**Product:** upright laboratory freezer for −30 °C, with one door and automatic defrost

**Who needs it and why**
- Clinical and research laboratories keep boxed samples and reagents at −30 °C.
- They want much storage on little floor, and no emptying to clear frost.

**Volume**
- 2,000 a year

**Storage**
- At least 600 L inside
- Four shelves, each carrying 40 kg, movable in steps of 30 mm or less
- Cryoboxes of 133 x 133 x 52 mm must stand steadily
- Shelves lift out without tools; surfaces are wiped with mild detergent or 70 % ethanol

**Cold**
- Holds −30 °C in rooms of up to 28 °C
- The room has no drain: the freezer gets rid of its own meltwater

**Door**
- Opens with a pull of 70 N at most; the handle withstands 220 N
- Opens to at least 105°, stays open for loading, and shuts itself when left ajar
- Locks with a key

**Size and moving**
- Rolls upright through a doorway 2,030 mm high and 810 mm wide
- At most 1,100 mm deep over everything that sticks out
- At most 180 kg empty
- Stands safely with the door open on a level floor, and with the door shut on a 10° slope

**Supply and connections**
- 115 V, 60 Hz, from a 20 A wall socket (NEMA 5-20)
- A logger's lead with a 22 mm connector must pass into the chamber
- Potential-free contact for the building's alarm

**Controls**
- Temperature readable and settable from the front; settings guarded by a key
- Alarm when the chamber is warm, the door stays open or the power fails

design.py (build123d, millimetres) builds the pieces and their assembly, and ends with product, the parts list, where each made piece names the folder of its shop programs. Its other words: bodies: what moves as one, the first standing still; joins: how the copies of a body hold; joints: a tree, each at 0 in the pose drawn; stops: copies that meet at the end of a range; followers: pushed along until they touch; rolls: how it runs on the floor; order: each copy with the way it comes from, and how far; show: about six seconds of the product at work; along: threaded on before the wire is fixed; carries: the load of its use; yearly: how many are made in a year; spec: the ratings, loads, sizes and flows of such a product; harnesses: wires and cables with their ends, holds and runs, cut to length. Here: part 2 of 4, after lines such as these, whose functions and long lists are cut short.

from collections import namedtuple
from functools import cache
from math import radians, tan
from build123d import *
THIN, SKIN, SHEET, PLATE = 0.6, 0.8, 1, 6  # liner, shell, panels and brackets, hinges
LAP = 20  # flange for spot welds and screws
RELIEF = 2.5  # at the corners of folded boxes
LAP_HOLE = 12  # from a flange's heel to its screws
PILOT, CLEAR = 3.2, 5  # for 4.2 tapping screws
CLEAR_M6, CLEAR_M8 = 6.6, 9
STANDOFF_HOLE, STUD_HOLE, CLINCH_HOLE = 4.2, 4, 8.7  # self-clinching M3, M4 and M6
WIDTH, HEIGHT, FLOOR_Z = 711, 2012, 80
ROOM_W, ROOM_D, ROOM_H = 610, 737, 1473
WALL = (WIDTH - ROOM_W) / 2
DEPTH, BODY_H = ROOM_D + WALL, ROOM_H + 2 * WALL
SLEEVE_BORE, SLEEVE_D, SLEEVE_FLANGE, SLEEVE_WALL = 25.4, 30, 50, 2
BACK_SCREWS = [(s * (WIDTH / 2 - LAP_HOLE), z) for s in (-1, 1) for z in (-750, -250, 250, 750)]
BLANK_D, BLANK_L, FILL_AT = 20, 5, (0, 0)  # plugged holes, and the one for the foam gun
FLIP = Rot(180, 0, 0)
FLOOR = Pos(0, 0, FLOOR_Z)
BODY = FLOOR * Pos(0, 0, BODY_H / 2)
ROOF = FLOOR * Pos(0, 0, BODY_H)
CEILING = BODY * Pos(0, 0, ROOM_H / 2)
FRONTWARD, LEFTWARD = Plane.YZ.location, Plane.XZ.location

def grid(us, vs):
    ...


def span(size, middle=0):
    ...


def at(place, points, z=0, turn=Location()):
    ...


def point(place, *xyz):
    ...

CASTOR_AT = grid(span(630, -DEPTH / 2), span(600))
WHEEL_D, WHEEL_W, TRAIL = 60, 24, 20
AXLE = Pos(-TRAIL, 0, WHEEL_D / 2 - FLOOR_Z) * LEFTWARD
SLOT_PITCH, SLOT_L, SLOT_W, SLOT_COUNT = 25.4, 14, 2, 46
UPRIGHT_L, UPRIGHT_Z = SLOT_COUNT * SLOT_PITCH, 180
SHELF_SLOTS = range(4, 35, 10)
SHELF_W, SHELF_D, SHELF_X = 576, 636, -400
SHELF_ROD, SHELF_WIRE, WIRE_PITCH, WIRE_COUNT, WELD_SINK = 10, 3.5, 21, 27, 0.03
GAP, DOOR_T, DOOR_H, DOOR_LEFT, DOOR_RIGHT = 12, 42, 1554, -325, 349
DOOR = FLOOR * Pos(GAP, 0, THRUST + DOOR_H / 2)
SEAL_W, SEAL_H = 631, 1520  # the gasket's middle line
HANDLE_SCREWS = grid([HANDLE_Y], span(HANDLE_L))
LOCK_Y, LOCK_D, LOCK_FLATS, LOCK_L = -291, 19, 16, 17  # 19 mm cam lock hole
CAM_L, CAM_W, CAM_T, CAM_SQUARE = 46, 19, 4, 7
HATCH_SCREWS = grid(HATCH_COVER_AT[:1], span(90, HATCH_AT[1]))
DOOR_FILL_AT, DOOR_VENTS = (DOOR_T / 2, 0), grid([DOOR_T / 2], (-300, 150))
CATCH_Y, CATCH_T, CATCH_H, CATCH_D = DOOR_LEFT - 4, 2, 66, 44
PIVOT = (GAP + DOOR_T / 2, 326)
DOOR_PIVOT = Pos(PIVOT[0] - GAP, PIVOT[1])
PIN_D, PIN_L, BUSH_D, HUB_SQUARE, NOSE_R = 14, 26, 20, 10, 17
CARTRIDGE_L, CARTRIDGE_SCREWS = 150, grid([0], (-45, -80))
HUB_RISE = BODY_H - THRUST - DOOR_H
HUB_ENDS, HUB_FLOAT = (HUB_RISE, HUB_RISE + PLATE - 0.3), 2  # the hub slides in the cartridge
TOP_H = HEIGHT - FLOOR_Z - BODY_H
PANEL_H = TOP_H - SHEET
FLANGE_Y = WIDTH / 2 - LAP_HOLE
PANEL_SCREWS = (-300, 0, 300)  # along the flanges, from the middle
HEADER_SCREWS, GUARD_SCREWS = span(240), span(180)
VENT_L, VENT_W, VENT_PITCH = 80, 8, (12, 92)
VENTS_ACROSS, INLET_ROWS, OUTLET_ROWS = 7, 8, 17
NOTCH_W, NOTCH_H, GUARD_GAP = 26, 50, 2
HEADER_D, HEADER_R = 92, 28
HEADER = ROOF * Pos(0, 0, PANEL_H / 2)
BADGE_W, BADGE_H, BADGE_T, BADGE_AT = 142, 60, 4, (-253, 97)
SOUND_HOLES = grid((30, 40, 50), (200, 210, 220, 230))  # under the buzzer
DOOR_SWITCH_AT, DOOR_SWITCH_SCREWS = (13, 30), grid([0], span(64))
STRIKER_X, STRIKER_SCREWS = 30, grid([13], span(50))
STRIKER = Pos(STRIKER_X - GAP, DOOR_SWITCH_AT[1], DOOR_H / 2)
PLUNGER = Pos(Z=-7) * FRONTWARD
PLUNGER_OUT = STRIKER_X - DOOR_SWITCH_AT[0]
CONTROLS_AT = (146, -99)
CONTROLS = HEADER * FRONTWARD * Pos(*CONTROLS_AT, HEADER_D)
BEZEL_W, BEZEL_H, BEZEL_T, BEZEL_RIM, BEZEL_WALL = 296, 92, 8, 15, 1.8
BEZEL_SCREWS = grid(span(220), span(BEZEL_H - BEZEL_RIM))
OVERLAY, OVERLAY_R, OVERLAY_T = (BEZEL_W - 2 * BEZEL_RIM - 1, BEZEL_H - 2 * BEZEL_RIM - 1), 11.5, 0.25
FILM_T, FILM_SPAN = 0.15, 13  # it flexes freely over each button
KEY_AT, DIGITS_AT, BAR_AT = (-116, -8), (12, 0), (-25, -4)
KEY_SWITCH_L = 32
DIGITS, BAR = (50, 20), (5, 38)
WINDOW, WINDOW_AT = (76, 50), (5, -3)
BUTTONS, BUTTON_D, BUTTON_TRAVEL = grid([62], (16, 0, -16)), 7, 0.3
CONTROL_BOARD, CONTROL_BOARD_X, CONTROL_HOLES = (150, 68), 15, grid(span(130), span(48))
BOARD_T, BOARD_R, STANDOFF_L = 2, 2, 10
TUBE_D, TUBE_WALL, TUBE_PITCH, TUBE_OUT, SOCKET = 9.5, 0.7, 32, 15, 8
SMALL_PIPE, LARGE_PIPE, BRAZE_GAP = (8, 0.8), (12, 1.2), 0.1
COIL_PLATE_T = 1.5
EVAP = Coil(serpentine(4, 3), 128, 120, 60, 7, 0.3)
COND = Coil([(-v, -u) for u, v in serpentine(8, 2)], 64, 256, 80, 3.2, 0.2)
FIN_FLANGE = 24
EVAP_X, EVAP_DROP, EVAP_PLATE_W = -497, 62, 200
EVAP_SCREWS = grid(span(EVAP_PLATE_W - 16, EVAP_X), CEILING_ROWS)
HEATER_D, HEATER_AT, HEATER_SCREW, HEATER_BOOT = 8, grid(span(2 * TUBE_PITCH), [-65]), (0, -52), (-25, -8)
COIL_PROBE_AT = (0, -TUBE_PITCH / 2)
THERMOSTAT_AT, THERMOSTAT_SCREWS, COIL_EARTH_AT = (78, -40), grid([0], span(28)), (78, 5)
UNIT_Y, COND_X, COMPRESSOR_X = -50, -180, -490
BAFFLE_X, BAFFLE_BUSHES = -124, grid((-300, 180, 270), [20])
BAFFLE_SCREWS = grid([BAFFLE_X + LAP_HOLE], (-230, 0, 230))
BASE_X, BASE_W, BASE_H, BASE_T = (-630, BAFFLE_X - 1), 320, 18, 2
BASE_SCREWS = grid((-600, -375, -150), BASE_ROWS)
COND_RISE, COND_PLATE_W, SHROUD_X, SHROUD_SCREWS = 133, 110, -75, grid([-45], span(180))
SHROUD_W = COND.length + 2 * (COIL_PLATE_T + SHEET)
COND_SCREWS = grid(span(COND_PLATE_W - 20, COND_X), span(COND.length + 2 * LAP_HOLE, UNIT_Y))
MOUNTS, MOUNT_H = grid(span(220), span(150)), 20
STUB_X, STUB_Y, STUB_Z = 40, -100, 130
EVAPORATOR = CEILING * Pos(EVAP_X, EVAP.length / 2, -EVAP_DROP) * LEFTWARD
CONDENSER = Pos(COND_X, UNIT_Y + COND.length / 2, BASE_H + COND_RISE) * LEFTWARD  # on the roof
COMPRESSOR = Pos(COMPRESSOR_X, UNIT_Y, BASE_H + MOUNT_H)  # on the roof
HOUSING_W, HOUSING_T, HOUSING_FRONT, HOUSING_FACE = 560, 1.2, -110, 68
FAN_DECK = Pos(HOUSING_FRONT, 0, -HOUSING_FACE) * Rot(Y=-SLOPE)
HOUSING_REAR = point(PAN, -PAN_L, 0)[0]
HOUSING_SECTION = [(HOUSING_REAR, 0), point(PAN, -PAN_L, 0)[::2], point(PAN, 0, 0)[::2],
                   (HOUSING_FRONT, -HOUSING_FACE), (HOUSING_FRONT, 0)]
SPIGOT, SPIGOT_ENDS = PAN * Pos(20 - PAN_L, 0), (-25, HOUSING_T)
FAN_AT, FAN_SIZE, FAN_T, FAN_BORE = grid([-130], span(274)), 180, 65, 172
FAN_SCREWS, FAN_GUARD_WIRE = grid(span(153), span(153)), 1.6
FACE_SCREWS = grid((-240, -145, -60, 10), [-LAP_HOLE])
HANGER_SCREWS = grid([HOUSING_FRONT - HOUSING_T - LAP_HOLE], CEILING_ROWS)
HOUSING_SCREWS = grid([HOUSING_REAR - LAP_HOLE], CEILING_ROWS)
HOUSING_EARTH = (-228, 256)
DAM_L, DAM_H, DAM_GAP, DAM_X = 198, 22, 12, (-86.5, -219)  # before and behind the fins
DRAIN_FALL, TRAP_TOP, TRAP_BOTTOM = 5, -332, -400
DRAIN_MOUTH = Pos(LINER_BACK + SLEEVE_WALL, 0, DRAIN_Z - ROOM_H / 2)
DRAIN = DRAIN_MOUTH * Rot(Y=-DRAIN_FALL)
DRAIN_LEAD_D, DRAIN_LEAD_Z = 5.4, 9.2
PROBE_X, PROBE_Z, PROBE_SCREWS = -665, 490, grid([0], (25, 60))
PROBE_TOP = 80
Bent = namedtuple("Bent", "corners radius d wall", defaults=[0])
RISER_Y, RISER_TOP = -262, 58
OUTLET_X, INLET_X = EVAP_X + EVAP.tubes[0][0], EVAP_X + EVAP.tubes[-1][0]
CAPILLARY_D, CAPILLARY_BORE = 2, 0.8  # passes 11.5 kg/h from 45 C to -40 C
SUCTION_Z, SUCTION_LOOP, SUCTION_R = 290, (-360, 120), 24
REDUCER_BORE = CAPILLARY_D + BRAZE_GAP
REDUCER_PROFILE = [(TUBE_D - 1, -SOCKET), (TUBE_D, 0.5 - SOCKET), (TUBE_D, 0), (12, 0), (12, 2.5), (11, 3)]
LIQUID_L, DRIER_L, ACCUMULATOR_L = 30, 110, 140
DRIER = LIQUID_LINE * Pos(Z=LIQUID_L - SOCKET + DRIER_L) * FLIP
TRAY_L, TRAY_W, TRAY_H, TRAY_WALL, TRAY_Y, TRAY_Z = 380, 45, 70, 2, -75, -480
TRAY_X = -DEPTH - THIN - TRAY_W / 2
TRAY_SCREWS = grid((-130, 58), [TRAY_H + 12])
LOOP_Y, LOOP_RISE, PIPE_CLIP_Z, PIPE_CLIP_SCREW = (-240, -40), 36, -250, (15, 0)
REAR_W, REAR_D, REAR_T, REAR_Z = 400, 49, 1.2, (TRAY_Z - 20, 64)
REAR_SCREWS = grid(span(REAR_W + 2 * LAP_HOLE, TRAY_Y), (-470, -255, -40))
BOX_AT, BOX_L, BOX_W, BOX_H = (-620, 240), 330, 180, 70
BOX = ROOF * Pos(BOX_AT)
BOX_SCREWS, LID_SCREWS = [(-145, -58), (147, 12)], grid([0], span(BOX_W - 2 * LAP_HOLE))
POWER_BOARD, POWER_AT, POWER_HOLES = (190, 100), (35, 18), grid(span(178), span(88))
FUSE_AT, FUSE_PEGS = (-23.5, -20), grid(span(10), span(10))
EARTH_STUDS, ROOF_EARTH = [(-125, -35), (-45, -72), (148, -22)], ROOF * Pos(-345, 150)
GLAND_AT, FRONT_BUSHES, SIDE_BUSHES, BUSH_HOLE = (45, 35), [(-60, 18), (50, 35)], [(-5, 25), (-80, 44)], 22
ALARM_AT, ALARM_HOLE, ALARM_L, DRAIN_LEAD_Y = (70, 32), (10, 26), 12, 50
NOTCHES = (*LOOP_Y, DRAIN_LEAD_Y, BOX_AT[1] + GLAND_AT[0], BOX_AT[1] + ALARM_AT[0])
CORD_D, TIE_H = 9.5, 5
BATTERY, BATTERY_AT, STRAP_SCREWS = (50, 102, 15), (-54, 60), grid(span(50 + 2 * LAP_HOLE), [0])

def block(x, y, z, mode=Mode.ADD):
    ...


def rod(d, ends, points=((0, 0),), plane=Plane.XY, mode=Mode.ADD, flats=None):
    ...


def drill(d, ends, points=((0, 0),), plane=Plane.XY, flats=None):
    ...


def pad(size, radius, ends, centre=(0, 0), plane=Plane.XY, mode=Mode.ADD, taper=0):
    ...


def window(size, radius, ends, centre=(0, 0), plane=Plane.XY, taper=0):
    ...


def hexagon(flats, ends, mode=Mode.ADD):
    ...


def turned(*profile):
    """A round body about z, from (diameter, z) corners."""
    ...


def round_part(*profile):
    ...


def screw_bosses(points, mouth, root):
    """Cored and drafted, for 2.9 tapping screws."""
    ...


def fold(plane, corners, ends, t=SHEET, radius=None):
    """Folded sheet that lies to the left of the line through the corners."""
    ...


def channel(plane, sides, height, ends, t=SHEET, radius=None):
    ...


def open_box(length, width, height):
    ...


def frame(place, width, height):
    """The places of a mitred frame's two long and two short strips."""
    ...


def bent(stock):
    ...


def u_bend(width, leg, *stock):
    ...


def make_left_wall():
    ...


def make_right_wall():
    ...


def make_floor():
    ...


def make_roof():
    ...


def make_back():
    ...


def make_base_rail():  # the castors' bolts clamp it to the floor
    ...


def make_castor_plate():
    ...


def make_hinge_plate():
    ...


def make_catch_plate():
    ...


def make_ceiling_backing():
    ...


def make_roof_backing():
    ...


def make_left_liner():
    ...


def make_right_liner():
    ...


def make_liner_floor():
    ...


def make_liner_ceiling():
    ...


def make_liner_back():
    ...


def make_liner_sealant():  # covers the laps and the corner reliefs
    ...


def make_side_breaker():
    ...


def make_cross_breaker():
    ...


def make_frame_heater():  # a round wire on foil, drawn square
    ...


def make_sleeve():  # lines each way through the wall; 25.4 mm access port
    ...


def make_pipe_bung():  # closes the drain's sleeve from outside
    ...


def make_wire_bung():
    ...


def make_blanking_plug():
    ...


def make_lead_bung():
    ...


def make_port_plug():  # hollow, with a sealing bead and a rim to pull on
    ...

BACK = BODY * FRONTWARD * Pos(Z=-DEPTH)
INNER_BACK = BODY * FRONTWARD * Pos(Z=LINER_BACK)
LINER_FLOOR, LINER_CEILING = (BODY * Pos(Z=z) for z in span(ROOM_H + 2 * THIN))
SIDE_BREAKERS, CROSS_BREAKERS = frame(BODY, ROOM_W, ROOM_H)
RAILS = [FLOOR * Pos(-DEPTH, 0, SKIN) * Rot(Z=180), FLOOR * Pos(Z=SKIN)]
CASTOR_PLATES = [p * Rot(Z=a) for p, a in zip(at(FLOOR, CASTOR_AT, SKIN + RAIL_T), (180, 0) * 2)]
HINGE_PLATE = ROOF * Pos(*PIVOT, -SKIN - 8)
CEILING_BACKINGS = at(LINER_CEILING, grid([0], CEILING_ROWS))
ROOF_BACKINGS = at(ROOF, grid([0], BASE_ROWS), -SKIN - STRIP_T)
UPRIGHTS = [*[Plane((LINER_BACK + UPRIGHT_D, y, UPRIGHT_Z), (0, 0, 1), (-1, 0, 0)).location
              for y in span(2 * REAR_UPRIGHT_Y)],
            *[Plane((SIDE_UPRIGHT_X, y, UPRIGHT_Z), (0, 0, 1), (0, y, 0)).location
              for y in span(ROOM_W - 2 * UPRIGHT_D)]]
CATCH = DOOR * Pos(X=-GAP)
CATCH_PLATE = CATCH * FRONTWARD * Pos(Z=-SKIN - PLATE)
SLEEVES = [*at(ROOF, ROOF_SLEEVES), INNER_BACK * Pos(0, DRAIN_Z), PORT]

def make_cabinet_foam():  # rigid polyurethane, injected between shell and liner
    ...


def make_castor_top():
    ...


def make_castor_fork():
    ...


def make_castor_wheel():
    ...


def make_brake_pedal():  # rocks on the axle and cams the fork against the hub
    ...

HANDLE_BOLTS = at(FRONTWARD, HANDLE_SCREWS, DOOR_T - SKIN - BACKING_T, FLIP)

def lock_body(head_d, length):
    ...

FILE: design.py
def make_cartridge_hub():
    with BuildPart() as hub:
        turned((0, -40), (PIN_D, -40), (PIN_D, 3 + HUB_FLOAT), (BUSH_D, 3 + HUB_FLOAT), (BUSH_D, HUB_RISE), (0, HUB_RISE))
        block(span(HUB_SQUARE), span(HUB_SQUARE), HUB_ENDS)
        drill(6, (HUB_RISE - 8, HUB_ENDS[1]))
    return hub.part


# Machine housing and header
def make_upper_panel():
    with BuildPart() as panel:
        open_box(DEPTH, PANEL_H, LAP)
        drill(CLEAR, (0, PANEL_H), grid(PANEL_SCREWS, [LAP_HOLE]), Plane.XZ)
        drill(PILOT, (-PANEL_H, 0), grid(PANEL_SCREWS, [LAP_HOLE]), Plane.XZ)
        drill(CLEAR, span(DEPTH), grid(HEADER_SCREWS, [LAP_HOLE]), Plane.YZ)
        drill(PILOT, span(DEPTH), grid(GUARD_SCREWS, [LAP_HOLE]), Plane.YZ)
    return panel.part


def make_top_guard():  # air enters ahead of the condenser and leaves behind
    with BuildPart() as guard:
        rear = Plane((-DEPTH, 0, 0), (0, 0, 1), (-1, 0, 0))
        fold(Plane.XZ, [(-GUARD_GAP, TOP_H), (-DEPTH - SHEET, TOP_H), (-DEPTH - SHEET, GUARD_GAP)],
             span(WIDTH - 2 * GUARD_GAP))
        for plane, middle, rows in ((Plane.XY.offset(PANEL_H), -55, INLET_ROWS), (rear, 220, OUTLET_ROWS)):
            with BuildSketch(plane), Locations((middle, 0)), GridLocations(*VENT_PITCH, rows, VENTS_ACROSS):
                SlotOverall(VENT_L, VENT_W, rotation=90)
            extrude(amount=SHEET, mode=Mode.SUBTRACT)
        drill(CLEAR, (PANEL_H, TOP_H), grid(PANEL_SCREWS, span(2 * FLANGE_Y)), Plane(Pos(X=-DEPTH / 2)))
        drill(CLEAR, (0, SHEET), grid([PANEL_H / 2 + z for z in GUARD_SCREWS], span(2 * FLANGE_Y)), rear)
        drill(CLEAR, (PANEL_H, TOP_H), BAFFLE_SCREWS)
        for y in NOTCHES:
            block((-DEPTH - SHEET, -DEPTH), span(NOTCH_W, y), (0, NOTCH_H), Mode.SUBTRACT)
    return guard.part


def make_baffle():  # keeps the condenser's warm air from its inlet
    with BuildPart() as baffle:
        x, web = BAFFLE_X, (BAFFLE_X, BAFFLE_X + SHEET)
        fold(Plane.XZ, [(x + LAP, PANEL_H), (x, PANEL_H), (x, 0), (x + LAP, 0)], span(WIDTH - 2 * (LAP + RELIEF)))
        block(web, span(WIDTH - 2 * RELIEF), (4, PANEL_H - 4))
        window((COND.length, COND.height - 10), 3, web, (UNIT_Y, BASE_H + COND_RISE), Plane.YZ)
        drill(BUSH_HOLE, web, BAFFLE_BUSHES, Plane.YZ)
        drill(CLEAR, (0, SHEET), BAFFLE_SCREWS)
        drill(PILOT, (PANEL_H - SHEET, PANEL_H), BAFFLE_SCREWS)
    return baffle.part


def make_foam_strip():  # closes the gap from the baffle to the top of the fins
    with BuildPart() as strip:
        block((BAFFLE_X - 25, BAFFLE_X), span(COND.length - 1, UNIT_Y), span(20, BASE_H + COND_RISE + COND.height / 2 + 5))
    return strip.part


def make_header():
    with BuildPart() as header:
        z, face, through = PANEL_H / 2, Plane(FRONTWARD * Pos(*CONTROLS_AT, HEADER_D)), (-SHEET, 0)
        fold(Plane.XZ, [(0, -z), (HEADER_D, -z), (HEADER_D, z), (0, z)], span(WIDTH - 2 * SHEET),
             radius=HEADER_R - SHEET)
        window(WINDOW, 3, through, WINDOW_AT, face)
        drill(FILM_SPAN, through, BUTTONS, face)
        drill(LOCK_D + 0.4, through, [KEY_AT], face, LOCK_FLATS + 0.4)
        drill(STANDOFF_HOLE, through, [(CONTROL_BOARD_X + u, v) for u, v in CONTROL_HOLES], face)
        drill(3.4, through, BEZEL_SCREWS, face)
        under = Plane(Pos(*DOOR_SWITCH_AT, -z))
        window((12, 24), 2, (0, SHEET), plane=under)
        drill(PILOT, (0, SHEET), DOOR_SWITCH_SCREWS, under)
        drill(CLEAR, (-z, SHEET - z), SOUND_HOLES)
        window((108, 110), 3, (-z, SHEET - z), (0, PIVOT[1] - 35))  # clears the top bracket
    return header.part


def make_header_end():  # welded to the header and ground flush
    with BuildPart() as end:
        pad((2 * HEADER_D, PANEL_H), HEADER_R, (0, SHEET))
        split(bisect_by=Plane.YZ.offset(2 * SHEET))
        fold(Plane.XZ, [(0, LAP), (0, 0), (LAP, 0)], span(PANEL_H - 16))
        drill(PILOT, (0, SHEET), grid(HEADER_SCREWS, [LAP_HOLE]), Plane.YZ)
    return end.part


def make_badge():
    with BuildPart() as badge:
        pad((BADGE_W, BADGE_H), 6, (0, BADGE_T), taper=2)
        fillet(badge.edges().group_by(Axis.Z)[-1], 2)
    return badge.part


def bezel_ring(inset, height):
    """The frame, with two square and two round corners."""
    with BuildPart() as ring:
        with BuildSketch() as outline:
            corners = Rectangle(BEZEL_W - 2 * inset, BEZEL_H - 2 * inset).vertices()
            fillet([v for v in corners if v.X * v.Y > 0], 26 - inset)
            fillet([v for v in outline.vertices() if v.X * v.Y < 0], 3 - inset)
        extrude(amount=height, taper=1.5)
        rim = 2 * (BEZEL_RIM - inset)
        window((BEZEL_W - rim, BEZEL_H - rim), 12 + inset, (0, height), taper=-3)
    return ring.part


def make_bezel():
    with BuildPart() as bezel:
        add(bezel_ring(0, BEZEL_T))
        fillet(bezel.edges().group_by(Axis.Z)[-1], 2.5)
        add(bezel_ring(BEZEL_WALL, BEZEL_T - BEZEL_WALL), mode=Mode.SUBTRACT)
        screw_bosses(BEZEL_SCREWS, 0, BEZEL_T - BEZEL_WALL)
    return bezel.part


def make_overlay():
    with BuildPart() as overlay:
        film = (0, OVERLAY_T)
        pad(OVERLAY, OVERLAY_R, film)
        window(DIGITS, 2, film, DIGITS_AT)
        window(BAR, 2, film, BAR_AT)
        drill(FILM_SPAN, film, BUTTONS)
        drill(LOCK_D + 1, film, [KEY_AT])
    return overlay.part


def make_panel_film():  # laminated to the overlay, and unbroken over the display and the keys
    with BuildPart() as film:
        pad(OVERLAY, OVERLAY_R, (0, FILM_T))
        drill(LOCK_D + 1, (0, FILM_T), [KEY_AT])
    return film.part


def make_display_window():
    with BuildPart() as pane:
        pad([size - 0.6 for size in WINDOW], 3, (-SHEET, 0))
    return pane.part


def circuit_board(size, holes):
    with BuildPart() as board:
        pad(size, BOARD_R, (0, BOARD_T))
        drill(3.2, (0, BOARD_T), holes)
    return board.part


def make_control_board():
    return circuit_board(CONTROL_BOARD, CONTROL_HOLES)


def make_power_board():
    with BuildPart() as board:
        add(circuit_board(POWER_BOARD, POWER_HOLES))
        drill(2.2, (0, BOARD_T), FUSE_PEGS, Plane(Pos(FUSE_AT)))
    return board.part


def make_button_switch():
    with BuildPart() as switch:
        block(span(12), span(12), (0, 4))
        drill(BUTTON_D + 0.1, (1, 4))
    return switch.part


def make_button():
    with BuildPart() as stem:
        rod(BUTTON_D, (1 + BUTTON_TRAVEL, STANDOFF_L - 0.1))
        fillet(stem.edges().sort_by(Axis.Z)[-1], 0.8)
    return stem.part


def make_key_switch():
    return lock_body(26, KEY_SWITCH_L)


def make_switch_key():  # the key comes out, but is drawn as one with the switch's rotor
    with BuildPart() as key:
        turned((0, 4), (14, 4), (14, 2), (12, 2), (12, -LOCK_L), (0, -LOCK_L))
        block(span(2), span(8), (4, 14))
        pad((20, 19), 4, span(2), (0, 22), Plane.YZ)
        window((7, 3.5), 1.5, span(2), (0, 27), Plane.YZ)
    return key.part


def make_door_switch():
    with BuildPart() as switch:
        pad((18, 80), 4, (-2, 0))
        block(span(18), span(48), (-13, 0))
        block(span(10), span(22), (0, 8))
        drill(7.1, (-6, 9), plane=Plane(PLUNGER))
        drill(CLEAR, (-2, 0), DOOR_SWITCH_SCREWS)
    return switch.part


def make_switch_plunger():
    with BuildPart() as plunger:
        rod(7, (-3, PLUNGER_OUT))
    return plunger.part


def make_striker():  # set in its slots to the middle of the plunger's stroke
    with BuildPart() as striker:
        fold(Plane.XZ, [(0, 14), (0, 0), (LAP + 2, 0)], span(70))
        with BuildSketch(), Locations(STRIKER_SCREWS):
            SlotOverall(2 * CLEAR, CLEAR)
        extrude(amount=SHEET, mode=Mode.SUBTRACT)
    return striker.part


# Coils
def fin_pack(coil):
    with BuildSketch(*[Plane.XY.offset(k * coil.pitch) for k in range(coil.count)]) as fins:
        Rectangle(coil.width, coil.height)
    extrude(fins.sketch, coil.fin)
    drill(TUBE_D, (0, coil.length), coil.tubes)


def make_evaporator_fins():  # wide apart for frost, further than collars reach: short flanges set the pitch
    with BuildPart() as pack:
        for y in span(EVAP.height - EVAP.fin):
            block(span(FIN_FLANGE), span(EVAP.fin, y), (0, EVAP.length))
        fin_pack(EVAP)
    return pack.part


def make_condenser_fins():  # collars set the pitch
    with BuildPart() as pack:
        rod(TUBE_D + 2 * COND.fin, (0, COND.length), COND.tubes)
        fin_pack(COND)
    return pack.part


def hairpin(coil):
    return u_bend(TUBE_PITCH, coil.length + TUBE_OUT + 22, TUBE_PITCH / 2, TUBE_D, TUBE_WALL)


def make_evaporator_hairpin():
    return bent(hairpin(EVAP))


def make_condenser_hairpin():
    return bent(hairpin(COND))


RETURN_BEND = u_bend(TUBE_PITCH, 2 * SOCKET + TUBE_PITCH / 2, TUBE_PITCH / 2, *SMALL_PIPE)


def make_return_bend():
    return bent(RETURN_BEND)


def u_places(coil, first, depth, way):
    """The places of the U tubes that link every second pair of a coil's tubes."""
    ends = [Vector(*p, coil.length + TUBE_OUT - depth) for p in coil.tubes[first:]]
    return [Plane((a + b) / 2, b - a, (0, 0, way)).location for a, b in zip(ends[::2], ends[1::2])]


def plate_places(coil):
    return [Rot(Y=180), Pos(Z=coil.length)]


def make_evaporator_plate():
    with BuildPart() as plate:
        through, turned_over = (0, COIL_PLATE_T), Rot(Y=180) * Pos(Z=-COIL_PLATE_T)
        fold(Plane.YZ, [(-77, 0), (EVAP_DROP, 0), (EVAP_DROP, LAP)], span(EVAP_PLATE_W), COIL_PLATE_T)
        drill(TUBE_D, through, EVAP.tubes)
        for x, y in HEATER_AT:  # the heater drops out of these slots
            window((HEATER_D + 4, 32), 5, through, (x, y - 10))
        drill(PILOT, through, [HEATER_SCREW, COIL_PROBE_AT])
        drill(PILOT, through, THERMOSTAT_SCREWS, Plane(turned_over * Pos(THERMOSTAT_AT)))
        drill(STUD_HOLE, through, [COIL_EARTH_AT], Plane(turned_over))
        drill(CLEAR, (-EVAP_DROP, 0), [(x - EVAP_X, LAP_HOLE) for x, _ in EVAP_SCREWS[::2]], Plane.XZ)
    return plate.part


def make_condenser_plate():
    with BuildPart() as plate:
        fold(Plane.YZ, [(-COND_RISE, LAP), (-COND_RISE, 0), (COND.height / 2, 0)], span(COND_PLATE_W), COIL_PLATE_T)
        drill(TUBE_D, (0, COIL_PLATE_T), COND.tubes)
        drill(PILOT, (0, COIL_PLATE_T), [(s * x, y) for x, y in SHROUD_SCREWS for s in (-1, 1)])
        drill(CLEAR, (0, COND_RISE), [(x - COND_X, LAP_HOLE) for x, _ in COND_SCREWS[::2]], Plane.XZ)
    return plate.part


def make_shroud():
    with BuildPart() as shroud:
        open_box(SHROUD_W, COND.height, 40)
        drill(FAN_BORE, (0, SHEET))
        drill(CLEAR, (0, SHEET), FAN_SCREWS)
        drill(CLEAR, span(SHROUD_W), [(y, x - SHROUD_X) for x, y in SHROUD_SCREWS], Plane.YZ)
    return shroud.part


def make_unit_base():
    with BuildPart() as base:
        (left, right), top = span(BASE_W - 2 * BASE_T, UNIT_Y), BASE_H - BASE_T
        foot = LAP + BASE_T
        fold(Plane.YZ, [(left - foot, 0), (left, 0), (left, top), (right, top), (right, 0), (right + foot, 0)],
             BASE_X, BASE_T)
        drill(CLEAR, (0, BASE_H), BASE_SCREWS)
        drill(PILOT, (0, BASE_H), COND_SCREWS)
        drill(CLINCH_HOLE, (0, BASE_H), MOUNTS, Plane(Pos(COMPRESSOR_X, UNIT_Y)))
    return base.part


def make_compressor():
    with BuildPart() as compressor:
        with BuildSketch():
            SlotOverall(230, 166)
        extrude(amount=215)
        fillet(compressor.edges().group_by(Axis.Z)[-1], 60)
        fillet(compressor.edges().group_by(Axis.Z)[0], 30)
        pad((250, 180), 15, (0, 3))
        drill(CLEAR_M6, (0, 3), MOUNTS)
        pad((80, 90), 6, (-120, 0), (0, 95), Plane.XZ)  # start relay, capacitor and cut-out
        for x, d in ((-STUB_X, SMALL_PIPE[0]), (STUB_X, LARGE_PIPE[0])):
            rod(d + 2, (0, -STUB_Y), [(x, STUB_Z)], Plane.XZ)
            drill(d + BRAZE_GAP, (-STUB_Y - 2 * SOCKET, -STUB_Y), [(x, STUB_Z)], Plane.XZ)
        rod(6, (0, 30 - STUB_Y), [(0, STUB_Z - 40)], Plane.XZ)  # charging stub, pinched shut
    return compressor.part


def make_rubber_mount():
    with BuildPart() as mount:
        turned((0, -8), (6, -8), (6, 0), (25, 0), (25, MOUNT_H), (6, MOUNT_H), (6, MOUNT_H - 11), (0, MOUNT_H - 11))
    return mount.part


def make_fan():
    with BuildPart() as fan:
        pad((FAN_SIZE, FAN_SIZE), 10, (0, FAN_T))
        drill(FAN_BORE, (0, FAN_T))
        drill(3.4, (0, FAN_T), FAN_SCREWS)
        with Locations((0, 0, FAN_T - 2)), PolarLocations(0, 2, 45, 180):
            Box(FAN_SIZE, 8, 4)
        turned((0, 12), (12, 12), (12, 42), (70, 42), (70, FAN_T), (0, FAN_T))
    return fan.part


def make_fan_rotor():  # flat blades
    with BuildPart() as rotor:
        rod(70, (6, 41.8))
        with Locations((0, 0, 24)), PolarLocations(54, 5):
            Box(54, 50, 1.5, rotation=(35, 0, 0))
        drill(12.1, (11.9, 42))
    return rotor.part


def make_fan_guard():  # round wires, drawn square
    with BuildPart() as guard:
        w, rim, dome = FAN_GUARD_WIRE, FAN_BORE / 2, -12
        eye = Vector(FAN_SCREWS[0]).length
        for angle in (45, 135):
            fold(Plane.XZ.rotated((0, 0, angle)), [(-eye, -w), (-rim - 10, -w), (-rim - 4, dome), (rim + 4, dome),
                                                   (rim + 10, -w), (eye, -w)], span(2 * w), w)
        with BuildSketch(Plane.XY.offset(dome)):
            for k in range(8):
                Circle(rim + w - 9 * k)
                Circle(rim - 9 * k, mode=Mode.SUBTRACT)
            Circle(15)
        extrude(amount=-w)
        turned(*[(2 * (rim + 7 + r), dome / 2 + z) for r, z in ((0, 0), (w, 0), (w, -w), (0, -w))])
        rod(10, (-w, 0), FAN_SCREWS)
        drill(CLEAR, (-w, 0), FAN_SCREWS)
    return guard.part


def make_defrost_heater():  # with two mounting tabs, and vulcanised boots on its cold ends
    element = bent(u_bend(2 * TUBE_PITCH, EVAP.length + TUBE_OUT + 40, TUBE_PITCH, HEATER_D))
    with BuildPart() as heater:
        add(Pos(0, HEATER_AT[0][1], -TUBE_OUT) * element)
        rod(HEATER_D + 4, HEATER_BOOT, HEATER_AT)
        for z in (-COIL_PLATE_T - SHEET, EVAP.length + COIL_PLATE_T):
            pad((84, 28), 3, (z, z + SHEET), (0, -59))
            drill(CLEAR, (z, z + SHEET), [HEATER_SCREW])
    return heater.part


def make_thermostat():
    with BuildPart() as thermostat:
        pad((12, 38), 5, (0, 1))
        rod(16, (0, 12))
        drill(CLEAR, (0, 1), THERMOSTAT_SCREWS)
    return thermostat.part


# Pipes, torch brazed in their sockets
def discharge_line():
    """From the compressor down through the drain tray, which it dries, and up to the condenser."""
    x0, y0, z0 = point(COMPRESSOR, -STUB_X, STUB_Y + SOCKET, STUB_Z)
    x1, y1, z1 = point(CONDENSER, *COND.tubes[0], COND.length + TUBE_OUT - SOCKET)
    (up, down), low, aside, behind = LOOP_Y, TRAY_Z + 12, y0 - 55, BASE_X[0] - 50
    return Bent([(x0, y0, z0), (x0, aside, z0), (behind, aside, z0), (behind, down, LOOP_RISE),
                 (TRAY_X, down, LOOP_RISE), (TRAY_X, down, low), (TRAY_X, up, low), (TRAY_X, up, LOOP_RISE),
                 (x1 - 130, up, LOOP_RISE), (x1, up, z1), (x1, y1, z1)], 20, *SMALL_PIPE)


def suction_line():
    """It loops over the compressor, to give the capillary a length to lie on."""
    x, y, z = point(COMPRESSOR, STUB_X, STUB_Y + SOCKET, STUB_Z)
    (front, right), start, aside = SUCTION_LOOP, RISER_TOP + ACCUMULATOR_L - 2 * SOCKET, y - 60
    loop = [(OUTLET_X, RISER_Y), (front, RISER_Y), (front, right), (x, right), (x, aside)]
    return Bent([(OUTLET_X, RISER_Y, start), *[(*p, SUCTION_Z) for p in loop], (x, aside, z), (x, y, z)], SUCTION_R, *LARGE_PIPE)


def capillary():
    """Soldered under the suction line's loop, against its flow: the heat exchanger."""
    (front, right), x = SUCTION_LOOP, COMPRESSOR_X + STUB_X
    z = SUCTION_Z - (LARGE_PIPE[0] + CAPILLARY_D) / 2
    loop = [(x, UNIT_Y + STUB_Y), (x, right), (front, right), (front, RISER_Y), (INLET_X, RISER_Y)]
    return Bent([point(DRIER, 0, 0, SOCKET), point(DRIER, 0, 0, -46), *[(*p, z) for p in loop],
                 (INLET_X, RISER_Y, RISER_TOP - LAP)], SUCTION_R, CAPILLARY_D, (CAPILLARY_D - CAPILLARY_BORE) / 2)


def riser():
    y, z = SOCKET - TUBE_OUT - EVAP.length / 2, EVAP.tubes[0][1] - EVAP_DROP - WALL
    return Bent([(0, y - RISER_Y, z), (0, 0, z), (0, 0, RISER_TOP)], 24, *LARGE_PIPE)


def drain_tube():
    """It falls through the wall, and forms a water trap over the tray."""
    slope, step = Pos(Z=-WALL) * DRAIN, 48
    knee = Axis(slope * FRONTWARD).intersect(Plane.YZ.offset(TRAY_X))
    trap = [(0, TRAP_BOTTOM), (step, TRAP_BOTTOM), (step, TRAP_TOP), (2 * step, TRAP_TOP), (2 * step, TRAY_Z + TRAY_H + 3)]
    return Bent([point(slope, 23, 0), knee, *[(TRAY_X, *p) for p in trap]], step / 2, *LARGE_PIPE)


def make_discharge_line():
    return bent(discharge_line())


def make_liquid_line():
    d, wall = SMALL_PIPE
    return washer(d - 2 * wall, d, LIQUID_L)


def make_suction_line():
    return bent(suction_line())


def make_suction_insulation():
    (start, *corners, end), radius, d, _ = suction_line()
    return bent(Bent([Vector(start) + (0, 0, LAP), *corners, Vector(end) - (0, SOCKET, 0)], radius, d + 18, 8.9))


def make_riser():
    return bent(riser())


def make_drain_tube():
    return bent(drain_tube())


def make_capillary():
    return bent(capillary())


def make_reducer():
    with BuildPart() as reducer:
        turned((REDUCER_BORE, -SOCKET), *REDUCER_PROFILE, (REDUCER_BORE, 3))
    return reducer.part


def make_pipe_clip():
    with BuildPart() as clip:
        block((-7, 22), span(14), (0, 3))
        block(span(14), span(14), (0, TRAY_W / 2 + 6))
        drill(SMALL_PIPE[0], span(14), [(0, TRAY_W / 2)], Plane.XZ)
        block((-7, 0), span(14), span(SMALL_PIPE[0] - 1, TRAY_W / 2), Mode.SUBTRACT)
        drill(CLEAR, (0, 3), [PIPE_CLIP_SCREW])
    return clip.part


def make_rear_cover():  # guards the hot loop and the tray, and keeps the air outlet off the wall
    with BuildPart() as cover:
        x, (left, right), (bottom, top) = -DEPTH - THIN, span(REAR_W, TRAY_Y), REAR_Z
        rear, t = x - REAR_D + REAR_T, REAR_T
        walls = [(x, left), (rear, left), (rear, right), (x, right)]
        fold(Plane.XY, [(x, left - LAP), *walls, (x, right + LAP)], (bottom, top - RELIEF), t)
        block((x - 3 * t, x), span(WIDTH), (-RELIEF, top), Mode.SUBTRACT)
        fold(Plane.XZ, [(rear, 0), (rear, top), (x - 3 * t, top)], span(REAR_W - 2 * RELIEF, -TRAY_Y), t)
        with BuildSketch(Plane.YZ.offset(rear)), Locations((TRAY_Y, TRAY_Z + TRAY_H + VENT_L / 2)), GridLocations(24, 0, 12, 1):
            SlotOverall(VENT_L, VENT_W, rotation=90)
        extrude(amount=-t, mode=Mode.SUBTRACT)
        drill(CLEAR, (x - t, x), REAR_SCREWS, Plane.YZ)
    return cover.part


def spun_shell(d, length, first, last):
    """A copper shell with a socket for a pipe at each end."""
    with BuildPart() as shell:
        a, b = first + BRAZE_GAP, last + BRAZE_GAP
        inside = [(a, 0), (a, 10), (d - 2, 22), (d - 2, length - 22), (b, length - 10), (b, length)]
        turned(*inside, *[(bore + 2.4, z) for bore, z in reversed(inside)])
    return shell.part


def make_drier():  # its sieve and desiccant aren't drawn
    return spun_shell(24, DRIER_L, CAPILLARY_D, SMALL_PIPE[0])


def make_accumulator():
    return spun_shell(32, ACCUMULATOR_L, LARGE_PIPE[0], LARGE_PIPE[0])


# Fan housing, which is also the drain pan
def make_fan_housing():
    with BuildPart() as housing:
        through = (0, HOUSING_T)
        fold(Plane.XZ, [(HOUSING_REAR - LAP, -HOUSING_T), (HOUSING_REAR, -HOUSING_T), *HOUSING_SECTION[1:]],
             span(HOUSING_W), HOUSING_T)
        drill(FAN_BORE, through, FAN_AT, Plane(FAN_DECK))
        for fan in FAN_AT:
            drill(CLEAR, through, FAN_SCREWS, Plane(FAN_DECK * Pos(fan)))
        drill(LARGE_PIPE[0], through, plane=Plane(SPIGOT))
        drill(CLEAR, (-HOUSING_T, 0), HOUSING_SCREWS)
        drill(CLEAR, (HOUSING_FRONT - HOUSING_T, HOUSING_FRONT), FACE_SCREWS, Plane.YZ)
        drill(STUD_HOLE, through, [HOUSING_EARTH], Plane(FAN_DECK))
        with BuildSketch(Plane.YZ.offset(HOUSING_REAR)):  # air outlet
            with Locations((0, -EVAP_DROP - 4)), GridLocations(13, 0, 31, 1):
                SlotOverall(104, VENT_W, rotation=90)
        extrude(amount=HOUSING_T, mode=Mode.SUBTRACT)
    return housing.part


def make_housing_end():
    with BuildPart() as end:
        with BuildSketch() as outline:
            Polygon(HOUSING_SECTION, align=None)
            fillet(outline.vertices(), 2 * HOUSING_T)
        extrude(amount=HOUSING_T / 2, both=True)
    return end.part


def make_air_dam():  # shuts the way under the fins; meltwater passes between the two of a row
    with BuildPart() as dam:
        fold(Plane.XZ, [(0, DAM_H), (0, 0), (LAP, 0)], span(DAM_L), HOUSING_T)
    return dam.part


def make_hanger():
    with BuildPart() as hanger:
        x = HOUSING_FRONT - HOUSING_T
        fold(Plane.XZ, [(x, -LAP), (x, 0), (x - LAP, 0)], span(HOUSING_W - LAP), COIL_PLATE_T)
        drill(CLEAR, (-COIL_PLATE_T, 0), HANGER_SCREWS)
        drill(PILOT, (x - COIL_PLATE_T, x), FACE_SCREWS, Plane.YZ)
    return hanger.part


def make_spigot():
    with BuildPart() as spigot:
        d, wall = LARGE_PIPE
        rod(d, SPIGOT_ENDS)
        drill(d - 2 * wall, SPIGOT_ENDS)
    return spigot.part


def make_drain_hose():  # its heater is moulded in, and the lead leaves through the collar, inside the wall
    with BuildPart() as hose:
        d, knee = LARGE_PIPE[0], Axis(SPIGOT).intersect(Plane(DRAIN))
        rod(44, (-40, -4), plane=Plane(SPIGOT))
        drill(d - 0.6, (-40, -4), plane=Plane(SPIGOT))
        rod(44, (0, 8), plane=Plane(DRAIN_MOUTH * FRONTWARD))
        drill(d - 0.6, (-2, 10), plane=Plane(DRAIN * FRONTWARD))
        add(bent(Bent([point(SPIGOT, 0, 0, -38), knee, point(DRAIN, 5, 0)], 50, d + 18, 9.2)))
    return hose.part


def tray_moulding():
    with BuildPart() as tray:
        pad((TRAY_W, TRAY_L), 8, (TRAY_H, 0), taper=1)
        fillet(tray.edges().group_by(Axis.Z)[0], 3)
        window((TRAY_W - 2 * TRAY_WALL, TRAY_L - 2 * TRAY_WALL), 6, (TRAY_H, TRAY_WALL), taper=1)
        for y, z in TRAY_SCREWS:
            pad((TRAY_WALL, 30), 0.5, (TRAY_H, z + 10), ((TRAY_W - TRAY_WALL) / 2, y), taper=0.5)
    return tray.part


def make_drain_tray():
    with BuildPart() as tray:
        add(tray_moulding())
        drill(CLEAR, (0, TRAY_W), TRAY_SCREWS, Plane.YZ)
    return tray.part


def make_probe_bracket():
    with BuildPart() as bracket:
        fold(Plane.YZ, [(45, 55), (0, 55), (0, 0), (130, 0)], span(60))
        drill(CLEAR, (0, SHEET), PROBE_SCREWS)
    return bracket.part


def make_probe():
    with BuildPart() as probe:
        pad((10, 24), 3, (0, 1), (0, 6))
        rod(6, (-PROBE_TOP, -10), [(0, 3.5)], Plane.XZ)
        drill(CLEAR, (0, 1))
    return probe.part


# Electrical box and battery
def make_electrical_box():
    with BuildPart() as box:
        y = BOX_W / 2
        channel(Plane.XZ, span(BOX_L), BOX_H, span(BOX_W - 2 * RELIEF))
        fold(Plane.YZ, [(LAP - y, BOX_H), (-y, BOX_H), (-y, 0), (y, 0), (y, BOX_H), (y - LAP, BOX_H)],
             span(BOX_L - 2 * RELIEF))
        drill(CLEAR, (0, SHEET), BOX_SCREWS)
        drill(PILOT, (SHEET, BOX_H), LID_SCREWS)
        drill(STUD_HOLE, (0, SHEET), EARTH_STUDS)
        drill(STANDOFF_HOLE, (0, SHEET), POWER_HOLES, Plane(Pos(POWER_AT)))
        drill(16.2, (-BOX_L, 0), [GLAND_AT], Plane.YZ)
        drill(BUSH_HOLE, (0, BOX_L), FRONT_BUSHES, Plane.YZ)
        drill(BUSH_HOLE, (0, BOX_W), SIDE_BUSHES, Plane.XZ)
        window([size + 0.2 for size in ALARM_HOLE], 1, (-BOX_L, 0), ALARM_AT, Plane.YZ)
    return box.part


def make_box_lid():
    with BuildPart() as lid:
        channel(Plane.YZ, span(BOX_W + 3 * SHEET), 12, span(BOX_L))
        drill(CLEAR, (0, SHEET), LID_SCREWS)
    return lid.part

def make_grommet():
    with BuildPart() as grommet:
        d = BUSH_HOLE
        turned((d - 6, 2), (d + 5, 2), (d + 5, 0), (d, 0), (d, -HOUSING_T), (d + 1.4, -HOUSING_T), (d - 1, -4), (d - 6, -4))
    return grommet.part


def make_gland():
    with BuildPart() as gland:
        hexagon(19, (0, 3.5))
        turned((0, -8), (16, -8), (16, 0), (15.2, 0), (15.2, 5.5), (21.2, 5.5), (21.2, 19), (15.2, 25), (0, 25))
        drill(CORD_D, (-8, 25))
    return gland.part


def make_alarm_terminal():
    with BuildPart() as terminal:
        w, h = ALARM_HOLE
        pad((w + 4, h + 4), 1, (0, ALARM_L))
        pad(ALARM_HOLE, 1, (-ALARM_L, 0))
        pad((w + 1.2, 8), 1, (-SHEET - 0.1, -5), taper=10)
        drill(4, (4, ALARM_L), grid([0], (-8, 0, 8)))
    return terminal.part


def make_mains_plug():  # NEMA 5-20P
    with BuildPart() as plug:
        pad((30, 30), 8, (0, 32))
        turned((0, 32), (20, 32), (13, 55), (0, 55))
        block(span(1.5, 6.35), span(6.35, 3.2), (-16, 0))
        block(span(6.35, -7.9), span(1.5, 3.2), (-16, 0))
        rod(4.8, (-21, 0), [(0, -8.7)])
    return plug.part


def make_battery():
    with BuildPart() as battery:
        pad(BATTERY[1:], 7, span(BATTERY[0]), (0, BATTERY[2] / 2), Plane.YZ)
    return battery.part


def make_battery_strap():  # also a roof against drips
    with BuildPart() as strap:
        x, z = BATTERY[0] / 2 + SHEET, BATTERY[2]
        fold(Plane.XZ, [(-x - LAP, 0), (-x, 0), (-x, z), (x, z), (x, 0), (x + LAP, 0)], span(BATTERY[1] + 10))
        drill(CLEAR, (0, SHEET), STRAP_SCREWS)
    return strap.part


def make_tie_mount():
    with BuildPart() as mount:
        pad((20, 20), 2, (0, 1.5))
        block(span(10), span(6), (0, TIE_H))
        block(span(5), span(6), (1.5, 3.5), Mode.SUBTRACT)
    return mount.part


# Fasteners
def pan_screw(d, length, head_d, head_h, tip=False):
    with BuildPart() as screw:
        point_d, point_l = (0.2 * d, 0.8 * d) if tip else (0.8 * d, 0.12 * d)
        turned((0, -length), (point_d, -length), (d, point_l - length), (d, 0), (head_d, 0), (head_d, head_h / 2),
               (0.62 * head_d, head_h), (0, head_h))
        with Locations((0, 0, head_h)), PolarLocations(0, 2, 0, 180):
            Box(d, d / 4, head_h, mode=Mode.SUBTRACT)
    return screw.part


def tapping_screw(d, length):
    return pan_screw(d, length, 1.9 * d, 0.83 * d, tip=True)


def hex_bolt(d, length, flats, head_h):
    with BuildPart() as bolt:
        hexagon(flats, (0, head_h))
        rod(d, (-length, 0))
    return bolt.part


@cache
def make_bolt():
    return hex_bolt(6, 12, 10, 4)


def make_large_bolt():
    return hex_bolt(8, 16, 13, 5.3)


def make_clinch_nut():
    return round_part((6, -0.9), (CLINCH_HOLE, -0.9), (CLINCH_HOLE, 0), (11, 0), (11, 4), (6, 4))


def make_stud():
    return round_part((0, 0), (4, 0), (4, 11.5), (3.1, 12), (0, 12))


def make_weld_stud():  # its flange is the seat of the earth terminal
    return round_part((0, 0), (10, 0), (10, SHEET), (4, SHEET), (4, 12), (0, 12))


def cap_screw(d, length, head_d, key):
    with BuildPart() as screw:
        turned((0, -length), (d, -length), (d, 0), (head_d, 0), (head_d, d), (0, d))
        hexagon(key, (0.45 * d, d), Mode.SUBTRACT)
    return screw.part


def hex_nut(d, flats, height):
    with BuildPart() as nut:
        hexagon(flats, (0, height))
        drill(d, (0, height))
    return nut.part


def washer(bore, d, t):
    return round_part((bore, 0), (d, 0), (d, t), (bore, t))


# Places
CASTORS = at(FLOOR, CASTOR_AT)
AXLES = [castor * AXLE for castor in CASTORS]
PEDALS = [axle * Rot(Y=a) * Pos(Z=WHEEL_W / 2 + 3.1) for axle, a in zip(AXLES[2:], (0, 180))]
CLIPS = [upright * Plane((k * SLOT_PITCH, 0, 0), (0, 0, -1), (0, -1, 0)).location
         for k in SHELF_SLOTS for upright in UPRIGHTS]
SHELVES = [Pos(SHELF_X, 0, UPRIGHT_Z + k * SLOT_PITCH + SHELF_ROD / 2) for k in SHELF_SLOTS]
SHELF_RODS = at(Pos(), grid(span(SHELF_D / 3), [0]), 0, LEFTWARD)
SHELF_WIRES = at(Pos(), [(0, (k - WIRE_COUNT // 2) * WIRE_PITCH) for k in range(WIRE_COUNT)],
                 (SHELF_ROD + SHELF_WIRE) / 2 - WELD_SINK, FRONTWARD)
SIDE_SEALS, CROSS_SEALS = frame(DOOR * Rot(Z=180), SEAL_W, SEAL_H)
LOCK = DOOR * FRONTWARD * Pos(LOCK_Y, 0, DOOR_T)
CAM_WASHER = LOCK * Pos(Z=-LOCK_L - CAM_T) * FLIP
COVER = CATCH * Pos(Y=CATCH_Y) * LEFTWARD
DOOR_FOOT, DOOR_HEAD = (DOOR * DOOR_PIVOT * Pos(Z=z) for z in span(DOOR_H))
BOTTOM_HINGE, TOP_HINGE = FLOOR * Pos(*PIVOT, -PLATE), ROOF * Pos(PIVOT)
UPPER_PANELS = [ROOF * Pos(-DEPTH / 2, 0, PANEL_H / 2) * Rot(Z=a) * Pos(Y=WIDTH / 2) * LEFTWARD for a in (180, 0)]
CONTROL_PCB = CONTROLS * Pos(CONTROL_BOARD_X, 0, -STANDOFF_L - BOARD_T)
POWER_PCB = BOX * Pos(*POWER_AT, STANDOFF_L)
KEY = CONTROLS * Pos(*KEY_AT, OVERLAY_T + FILM_T)
KEYS = at(CONTROLS, BUTTONS, -STANDOFF_L)
DOOR_SWITCH = ROOF * Pos(DOOR_SWITCH_AT)
COILS = [(EVAPORATOR, EVAP), (ROOF * CONDENSER, COND)]
SHROUD = ROOF * CONDENSER * Pos(SHROUD_X, 0, COND.length / 2) * Rot(Y=90)
FAN_GUARDS = at(CEILING * FAN_DECK, FAN_AT)
FANS = [*[guard * Pos(Z=HOUSING_T) for guard in FAN_GUARDS], SHROUD * FLIP * Rot(Z=-90)]
FAN_FIXINGS = [p for guard in FAN_GUARDS for p in at(guard, FAN_SCREWS, -FAN_GUARD_WIRE, FLIP)] + at(SHROUD, FAN_SCREWS, SHEET)
THERMOSTAT = EVAPORATOR * Pos(*THERMOSTAT_AT, -COIL_PLATE_T) * FLIP
PROBE_BRACKET = BODY * Plane((PROBE_X, -ROOM_W / 2, PROBE_Z), (-1, 0, 0), (0, 1, 0)).location
PROBE = PROBE_BRACKET * Pos(*PROBE_SCREWS[1], SHEET)
COIL_PROBE = EVAPORATOR * Pos(*COIL_PROBE_AT, EVAP.length + COIL_PLATE_T) * Rot(Z=-90)
TRAY = ROOF * Pos(TRAY_X, TRAY_Y, TRAY_Z)
PIPE_CLIPS = at(BACK, grid(LOOP_Y, [BODY_H / 2 + PIPE_CLIP_Z]), -THIN, FLIP)
BUNGS = [sleeve * Pos(Z=SLEEVE_WALL) for sleeve in SLEEVES]
STUDS = [*at(BOX, EARTH_STUDS), EVAPORATOR * Pos(COIL_EARTH_AT) * FLIP, CEILING * FAN_DECK * Pos(HOUSING_EARTH)]
STUD_FACES = [stud * Pos(Z=t) for stud, t in zip([*STUDS, ROOF_EARTH], [SHEET] * 3 + [COIL_PLATE_T, HOUSING_T, SHEET])]
GLAND = BOX * FRONTWARD * Pos(*GLAND_AT, -BOX_L / 2) * FLIP
ALARM = BOX * FRONTWARD * Pos(*ALARM_AT, -BOX_L / 2) * FLIP
GROMMETS = [*at(BOX * FRONTWARD, FRONT_BUSHES, BOX_L / 2), *at(BOX * LEFTWARD, SIDE_BUSHES, BOX_W / 2),
            *at(ROOF * FRONTWARD, BAFFLE_BUSHES, BAFFLE_X + SHEET)]
BLANKS = [BACK * Pos(*FILL_AT, -THIN) * FLIP, DOOR * Pos(*DOOR_FILL_AT, -DOOR_H / 2) * FLIP,
          *at(DOOR * FRONTWARD, HANDLE_SCREWS, 0, FLIP)]
PLUG = Pos(-DEPTH - 28, 0, 15) * Rot(X=-90)
Tie = namedtuple("Tie", "on place bundle")
ACROSS = Rot(Z=90)
TIES = {
    "back": Tie("Back-1", BACK * Pos(310, 510, -THIN) * ACROSS * FLIP, CORD_D),
    "base": Tie("Unit base-1", ROOF * Pos(-618, 95, BASE_H) * ACROSS, 7.5),
    "box": Tie("Electrical box-1", ROOF * Pos(-490, 180, SHEET), 11),
    **{f"trunk {k}": Tie("Roof-1", ROOF * Pos(x, 180), d) for k, (x, d) in enumerate([(-415, 11), (-330, 8), (-180, 5)], 1)},
    **{f"ceiling {k}": Tie("Liner ceiling-1", CEILING * Pos(x, 255) * FLIP, 5) for k, x in enumerate((-290, -450, -560), 1)},
    "housing": Tie("Housing end-2", CEILING * Pos(-230, HOUSING_W / 2, -70) * LEFTWARD, 5),
    **{f"deck {k}": Tie("Fan housing-1", CEILING * FAN_DECK * Pos(-232, y, HOUSING_T) * ACROSS, 4) for k, y in enumerate((180, 50), 1)},
    **{f"drain {k}": Tie("Back-1", BACK * Pos(DRAIN_LEAD_Y, BODY_H / 2 + z, -THIN) * ACROSS * FLIP, DRAIN_LEAD_D)
       for k, z in enumerate((-190, -50), 1)},
    "drain 3": Tie("Roof-1", ROOF * Pos(-715, 85) * Rot(Z=60), DRAIN_LEAD_D),
    **{f"link {k}": Tie("Roof-1", ROOF * Pos(p), 6.5) for k, p in enumerate([(-395, 290), (-220, 290), (-25, 215)], 1)},
    **{f"side {k}": Tie("Roof-1", ROOF * Pos(x, -305), 5) for k, x in enumerate((-540, -360, -190), 1)},
    **{f"front {k}": Tie("Roof-1", ROOF * Pos(-20, y) * ACROSS, 5) for k, y in enumerate((-210, -10), 1)},
}
SCREWS = {
    "back": at(BACK, BACK_SCREWS, -THIN, FLIP),
    "thermostat": at(THERMOSTAT, THERMOSTAT_SCREWS, 1),
    "heater": [EVAPORATOR * plate * Pos(*HEATER_SCREW, COIL_PLATE_T + SHEET) for plate in plate_places(EVAP)],
    "coil probe": [COIL_PROBE * Pos(Z=1)],
    "evaporator": at(CEILING, EVAP_SCREWS, -COIL_PLATE_T, FLIP),
    "hanger": at(CEILING, HANGER_SCREWS, -COIL_PLATE_T, FLIP),
    "probe": [PROBE_BRACKET * Pos(*PROBE_SCREWS[0], SHEET), PROBE * Pos(Z=1)],
    "housing": at(CEILING, HOUSING_SCREWS, -HOUSING_T, FLIP),
    "housing face": at(CEILING * FRONTWARD, FACE_SCREWS, HOUSING_FRONT),
    "baffle": at(ROOF, BAFFLE_SCREWS, SHEET),
    "pipe clips": [clip * Pos(*PIPE_CLIP_SCREW, 3) for clip in PIPE_CLIPS],
    "shroud left": at(ROOF * CONDENSER, SHROUD_SCREWS, COND.length + COIL_PLATE_T + SHEET),
    "shroud right": at(ROOF * CONDENSER, SHROUD_SCREWS, -COIL_PLATE_T - SHEET, FLIP),
    "condenser": at(ROOF, COND_SCREWS, BASE_H + COIL_PLATE_T),
    "base": at(ROOF, BASE_SCREWS, BASE_T),
    "tray": at(TRAY * FRONTWARD, TRAY_SCREWS, TRAY_W / 2 - TRAY_WALL, FLIP),
    "rear cover": at(ROOF * FRONTWARD, REAR_SCREWS, -DEPTH - THIN - REAR_T, FLIP),
    "hatch": at(DOOR * FRONTWARD, HATCH_SCREWS, -THIN, FLIP),
    "box": at(BOX, BOX_SCREWS, SHEET),
    "lid": at(BOX, LID_SCREWS, BOX_H + SHEET),
    "strap": at(ROOF * Pos(BATTERY_AT), STRAP_SCREWS, SHEET),
    "striker": at(DOOR * STRIKER, STRIKER_SCREWS, SHEET),
    "door switch": at(DOOR_SWITCH, DOOR_SWITCH_SCREWS, -2, FLIP),
}
BONDING_SCREWS = {  # serrated heads on unpainted seats earth the covers to the roof
    "panels": at(ROOF * Pos(X=-DEPTH / 2), grid(PANEL_SCREWS, span(2 * FLANGE_Y)), SHEET),
    "header": at(HEADER * FRONTWARD, grid(span(2 * FLANGE_Y), HEADER_SCREWS), -SHEET, FLIP),
    "guard top": at(ROOF * Pos(X=-DEPTH / 2), grid(PANEL_SCREWS, span(2 * FLANGE_Y)), TOP_H) + at(ROOF, BAFFLE_SCREWS, TOP_H),
    "guard rear": at(HEADER * FRONTWARD, grid(span(2 * FLANGE_Y), GUARD_SCREWS), -DEPTH - SHEET, FLIP),
}
BOLTS = {
    "handle": [DOOR * bolt for bolt in HANDLE_BOLTS],
    "cartridge": at(DOOR_HEAD, CARTRIDGE_SCREWS, 3),
    "hub": [TOP_HINGE * Pos(Z=PLATE + 1.6)],
}
BOARD_SCREWS = at(CONTROL_PCB, CONTROL_HOLES, 0, FLIP) + at(POWER_PCB, POWER_HOLES, BOARD_T)

if __name__ == "__main__":
    assembly = Compound(children=[
        FLOOR * make_floor(),  # Floor-1
        BODY * make_left_wall(),  # Left wall-1
        BODY * FLIP * make_right_wall(),  # Right wall-1
        ROOF * make_roof(),  # Roof-1
        BACK * make_back(),  # Back-1
        *RAILS * make_base_rail(),  # Base rail
        *CASTOR_PLATES * make_castor_plate(),  # Castor plate
        *CEILING_BACKINGS * make_ceiling_backing(),  # Ceiling backing
        *ROOF_BACKINGS * make_roof_backing(),  # Roof backing
        HINGE_PLATE * make_hinge_plate(),  # Hinge plate-1
        CATCH_PLATE * make_catch_plate(),  # Catch plate-1
        BODY * make_frame_heater(),  # Frame heater-1
        LINER_FLOOR * make_liner_floor(),  # Liner floor-1
        BODY * make_left_liner(),  # Left liner-1
        BODY * make_right_liner(),  # Right liner-1
        LINER_CEILING * make_liner_ceiling(),  # Liner ceiling-1
        INNER_BACK * make_liner_back(),  # Liner back-1
        BODY * make_liner_sealant(),  # Liner sealant-1
        *SIDE_BREAKERS * make_side_breaker(),  # Side breaker strip
        *CROSS_BREAKERS * make_cross_breaker(),  # Cross breaker strip
        *SLEEVES * make_sleeve(),  # Sleeve
        BODY * make_cabinet_foam(),  # Cabinet foam-1
        *BLANKS * make_blanking_plug(),  # Blanking plug
        CEILING * make_pipe_bung(),  # Pipe bung-1
        BUNGS[2] * make_wire_bung(),  # Wire bung-1
        *BUNGS[3:5] * make_lead_bung(),  # Lead bung
        BUNGS[6] * make_port_plug(),  # Port plug-1
        *CASTORS * make_castor_top(),  # Castor top
        *CASTORS * make_castor_fork(),  # Castor fork
        *AXLES * make_castor_wheel(),  # Castor wheel
        *PEDALS * make_brake_pedal(),  # Brake pedal
